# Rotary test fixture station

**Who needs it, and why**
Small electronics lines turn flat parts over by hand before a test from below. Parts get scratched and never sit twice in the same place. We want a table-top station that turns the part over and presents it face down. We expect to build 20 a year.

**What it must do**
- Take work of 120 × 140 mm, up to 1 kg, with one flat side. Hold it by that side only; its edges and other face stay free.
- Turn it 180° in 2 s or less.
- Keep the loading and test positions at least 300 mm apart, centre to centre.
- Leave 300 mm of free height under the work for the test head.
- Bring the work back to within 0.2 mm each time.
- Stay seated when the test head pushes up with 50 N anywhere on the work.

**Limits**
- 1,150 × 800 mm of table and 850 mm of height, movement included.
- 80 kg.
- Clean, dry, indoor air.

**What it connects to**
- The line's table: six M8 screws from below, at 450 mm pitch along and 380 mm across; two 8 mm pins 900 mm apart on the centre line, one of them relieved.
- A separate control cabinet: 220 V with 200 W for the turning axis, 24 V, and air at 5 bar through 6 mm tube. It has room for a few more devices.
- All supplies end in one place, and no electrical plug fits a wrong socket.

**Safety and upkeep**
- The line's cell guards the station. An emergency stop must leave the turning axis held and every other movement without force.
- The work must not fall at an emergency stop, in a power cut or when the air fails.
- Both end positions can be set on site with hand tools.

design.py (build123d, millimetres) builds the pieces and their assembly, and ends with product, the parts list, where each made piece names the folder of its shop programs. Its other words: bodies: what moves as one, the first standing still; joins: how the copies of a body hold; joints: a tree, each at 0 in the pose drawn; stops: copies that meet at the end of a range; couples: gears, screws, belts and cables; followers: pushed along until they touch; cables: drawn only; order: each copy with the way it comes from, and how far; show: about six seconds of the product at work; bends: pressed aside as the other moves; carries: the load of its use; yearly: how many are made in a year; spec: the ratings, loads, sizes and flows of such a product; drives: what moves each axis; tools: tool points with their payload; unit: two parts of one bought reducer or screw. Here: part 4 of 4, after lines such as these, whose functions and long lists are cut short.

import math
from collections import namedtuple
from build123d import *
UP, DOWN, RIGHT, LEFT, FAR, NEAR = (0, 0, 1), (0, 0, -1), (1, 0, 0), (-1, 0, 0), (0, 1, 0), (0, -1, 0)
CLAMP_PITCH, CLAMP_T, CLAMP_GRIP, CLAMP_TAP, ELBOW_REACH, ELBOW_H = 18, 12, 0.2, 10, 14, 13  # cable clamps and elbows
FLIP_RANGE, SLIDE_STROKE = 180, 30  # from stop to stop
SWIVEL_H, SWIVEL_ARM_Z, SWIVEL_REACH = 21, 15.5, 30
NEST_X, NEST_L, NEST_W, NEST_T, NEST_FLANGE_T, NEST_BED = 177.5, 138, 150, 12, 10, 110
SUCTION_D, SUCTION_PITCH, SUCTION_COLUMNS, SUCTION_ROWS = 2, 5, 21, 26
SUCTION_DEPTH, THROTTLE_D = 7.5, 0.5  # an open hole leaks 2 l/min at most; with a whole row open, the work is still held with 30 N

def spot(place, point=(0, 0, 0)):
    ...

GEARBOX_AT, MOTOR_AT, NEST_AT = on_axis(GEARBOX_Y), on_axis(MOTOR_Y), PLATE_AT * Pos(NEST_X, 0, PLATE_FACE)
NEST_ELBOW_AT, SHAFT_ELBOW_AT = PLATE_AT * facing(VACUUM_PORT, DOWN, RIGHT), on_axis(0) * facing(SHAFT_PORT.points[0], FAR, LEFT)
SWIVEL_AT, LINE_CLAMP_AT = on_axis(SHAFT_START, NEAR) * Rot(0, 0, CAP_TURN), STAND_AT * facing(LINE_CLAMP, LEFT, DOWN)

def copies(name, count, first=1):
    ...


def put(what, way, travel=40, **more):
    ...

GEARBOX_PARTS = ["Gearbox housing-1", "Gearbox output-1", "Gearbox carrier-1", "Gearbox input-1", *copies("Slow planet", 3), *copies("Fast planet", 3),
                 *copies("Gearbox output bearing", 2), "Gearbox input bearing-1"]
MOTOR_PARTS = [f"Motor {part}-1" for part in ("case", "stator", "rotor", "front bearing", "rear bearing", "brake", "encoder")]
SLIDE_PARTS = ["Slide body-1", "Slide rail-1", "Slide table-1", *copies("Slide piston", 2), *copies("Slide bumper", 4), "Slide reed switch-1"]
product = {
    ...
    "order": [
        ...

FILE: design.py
        {"group": "drive", "steps": [
            put("Drive bracket-1", UP), put(copies("Bracket dowel", 2), FAR),
            put(GEARBOX_PARTS, FAR, 60), put(copies("Gearbox screw", 4), NEAR, 30), put("Gearbox key-1", RIGHT, 20),
            put("Coupling-1", NEAR, 30), put(MOTOR_PARTS, FAR), put("Input clamp screw-1", DOWN), put(copies("Motor screw", 4), FAR, 100)]},
        put("@drive", FAR, 70), put(copies("Bracket screw", 4), FAR),
        # Each leg goes on its own two dowels in the base; web and bridge then join them where they stand
        *[step for k, leg in enumerate(("Near leg-1", "Far leg-1")) for step in (
            {"group": f"leg {k + 1}", "steps": [put(leg, UP), put(copies("Leg dowel", 2, 3 * k + 1), DOWN), put(f"Leg dowel-{3 * k + 3}", UP),
                                                put(f"Gantry foot-{k + 1}", DOWN), put(copies("Leg screw", 3, 3 * k + 1), DOWN)]}, put(f"@leg {k + 1}", UP))],
        put(copies("Foot screw", 8), UP, 30),
        {"group": "web", "steps": [
            put("Cross web-1", UP), put("Valve-1", LEFT), put(copies("Valve screw", 2), LEFT), put("Terminal box-1", LEFT), put(copies("Box screw", 2), LEFT)]},
        put("@web", LEFT), put(copies("Web screw", 3), NEAR), put(copies("Web screw", 3, 4), FAR),
        {"group": "bridge", "steps": [
            put("Bridge-1", UP), put(copies("Stop arm", 2), DOWN), put(copies("Stop arm screw", 8), UP), put("Damper arm-1", DOWN), put(copies("Damper arm screw", 4), DOWN, 50)]},
        put("@bridge", UP), put(copies("Bridge screw", 10), UP),
        *[step for k in (1, 2) for step in (
            {"group": f"stop {k}", "steps": [put([f"Stop switch-{k}", f"Switch plunger-{k}"], UP), put(f"Switch nut-{k}", UP)]}, put(f"@stop {k}", DOWN))],
        put(["Damper-2", "Damper plunger-2"], UP, 80), put("Damper nut-2", DOWN, 60),
        {"group": "slide", "steps": [
            put("Riser-1", UP), put(copies("Slide dowel", 2), UP), put(copies("Riser dowel", 2), DOWN), put(SLIDE_PARTS, UP), put(copies("Slide screw", 2), DOWN)]},
        put("@slide", UP), put(copies("Riser screw", 4), UP, 70), put(copies("Throttle elbow", 2), FAR),
        put("Stop holder-1", NEAR), put(copies("Holder screw", 2), NEAR), put(["Stop switch-3", "Switch plunger-3"], LEFT, 60), put("Switch nut-3", RIGHT),
        put("Stop post-1", NEAR), put(copies("Stop post screw", 2), NEAR),
        {"group": "nose", "steps": [
            put("Slide plate-1", UP), put(copies("Table dowel", 2), DOWN), put("Fork shim-1", DOWN), put("Roller fork-1", DOWN), put(copies("Fork screw", 4), UP),
            {"group": "roller", "steps": [put("Roller-1", UP), put("Roller tyre-1", NEAR), put("Roller tyre-2", FAR)]},
            put("@roller", DOWN), put("Roller pin-1", NEAR, 50), put("Roller clip-1", UP, 14)]},
        put("@nose", UP, 70), put(copies("Table screw", 4), UP),
        put("Connector panel-1", UP), put(copies("Panel screw", 2), UP), put("Earth lug-1", UP), put("Earth screw-1", UP),
        put([f"{use} socket-1" for use in ("Power", "Signal", "Encoder", "Ejector", "Sensor")] + ["Slide air plug-1", "Ejector air plug-1"], FAR),
        put(["Power socket nut-1", *copies("Signal socket nut", 4), *copies("Union nut", 2)], NEAR),
        put(["Motor lead clamp-1", "Sensor lead clamp-1", "Vacuum line clamp-1"], LEFT), put(["Clamp screw-1", "Clamp screw-4", "Clamp screw-5"], LEFT),
        put(["Ejector lead clamp-1", "Gantry lead clamp-1"], FAR), put(copies("Clamp screw", 2, 2), FAR),
        put("Gantry lead tie-1", LEFT), put("Tie screw-1", LEFT), put("Sensor lead tie-1", UP), put("Tie screw-4", UP),
        put(copies("Gantry lead tie", 2, 2) + copies("Sensor lead tie", 2, 2), FAR), put(copies("Tie screw", 2, 2) + copies("Tie screw", 2, 5), FAR),
        put(["Ejector plug-1", "Trunk plug-1"], FAR, 15),
    ],
    "show": [
        {"move": {"flip": FLIP_RANGE}, "seconds": 2},
        {"move": {"lock slide": SLIDE_STROKE}, "seconds": 0.7},
        {"move": {"lock slide": SLIDE_STROKE}, "seconds": 0.8},
        {"move": {"lock slide": 0}, "seconds": 0.7},
        {"move": {"flip": 0}, "seconds": 2},
    ],
    "carries": [{"on": ["Nest-1"], "newtons": 10}],
    "spec": {"grams": 62000,
             "size": [1000, 710, 470], "volts": 220, "watts": 200, "mates": [["Base-1", "M8"]],
             "flows": [  # 0.6 bar under the room's pressure
                 {"of": "air", "bar": 0.6, "in": spot(NEST_AT, (0, SUCTION_PITCH / 2, NEST_T - 1)), "out": spot(NEST_ELBOW_AT, (1 - ELBOW_REACH, 0, ELBOW_H)),
                  "bore": THROTTLE_D - 0.1},
                 {"of": "air", "bar": 0.6, "in": spot(SHAFT_ELBOW_AT, (1 - ELBOW_REACH, 0, ELBOW_H)), "out": spot(SWIVEL_AT, (1 - SWIVEL_REACH, 0, SWIVEL_ARM_Z)),
                  "bore": 3}]},
}
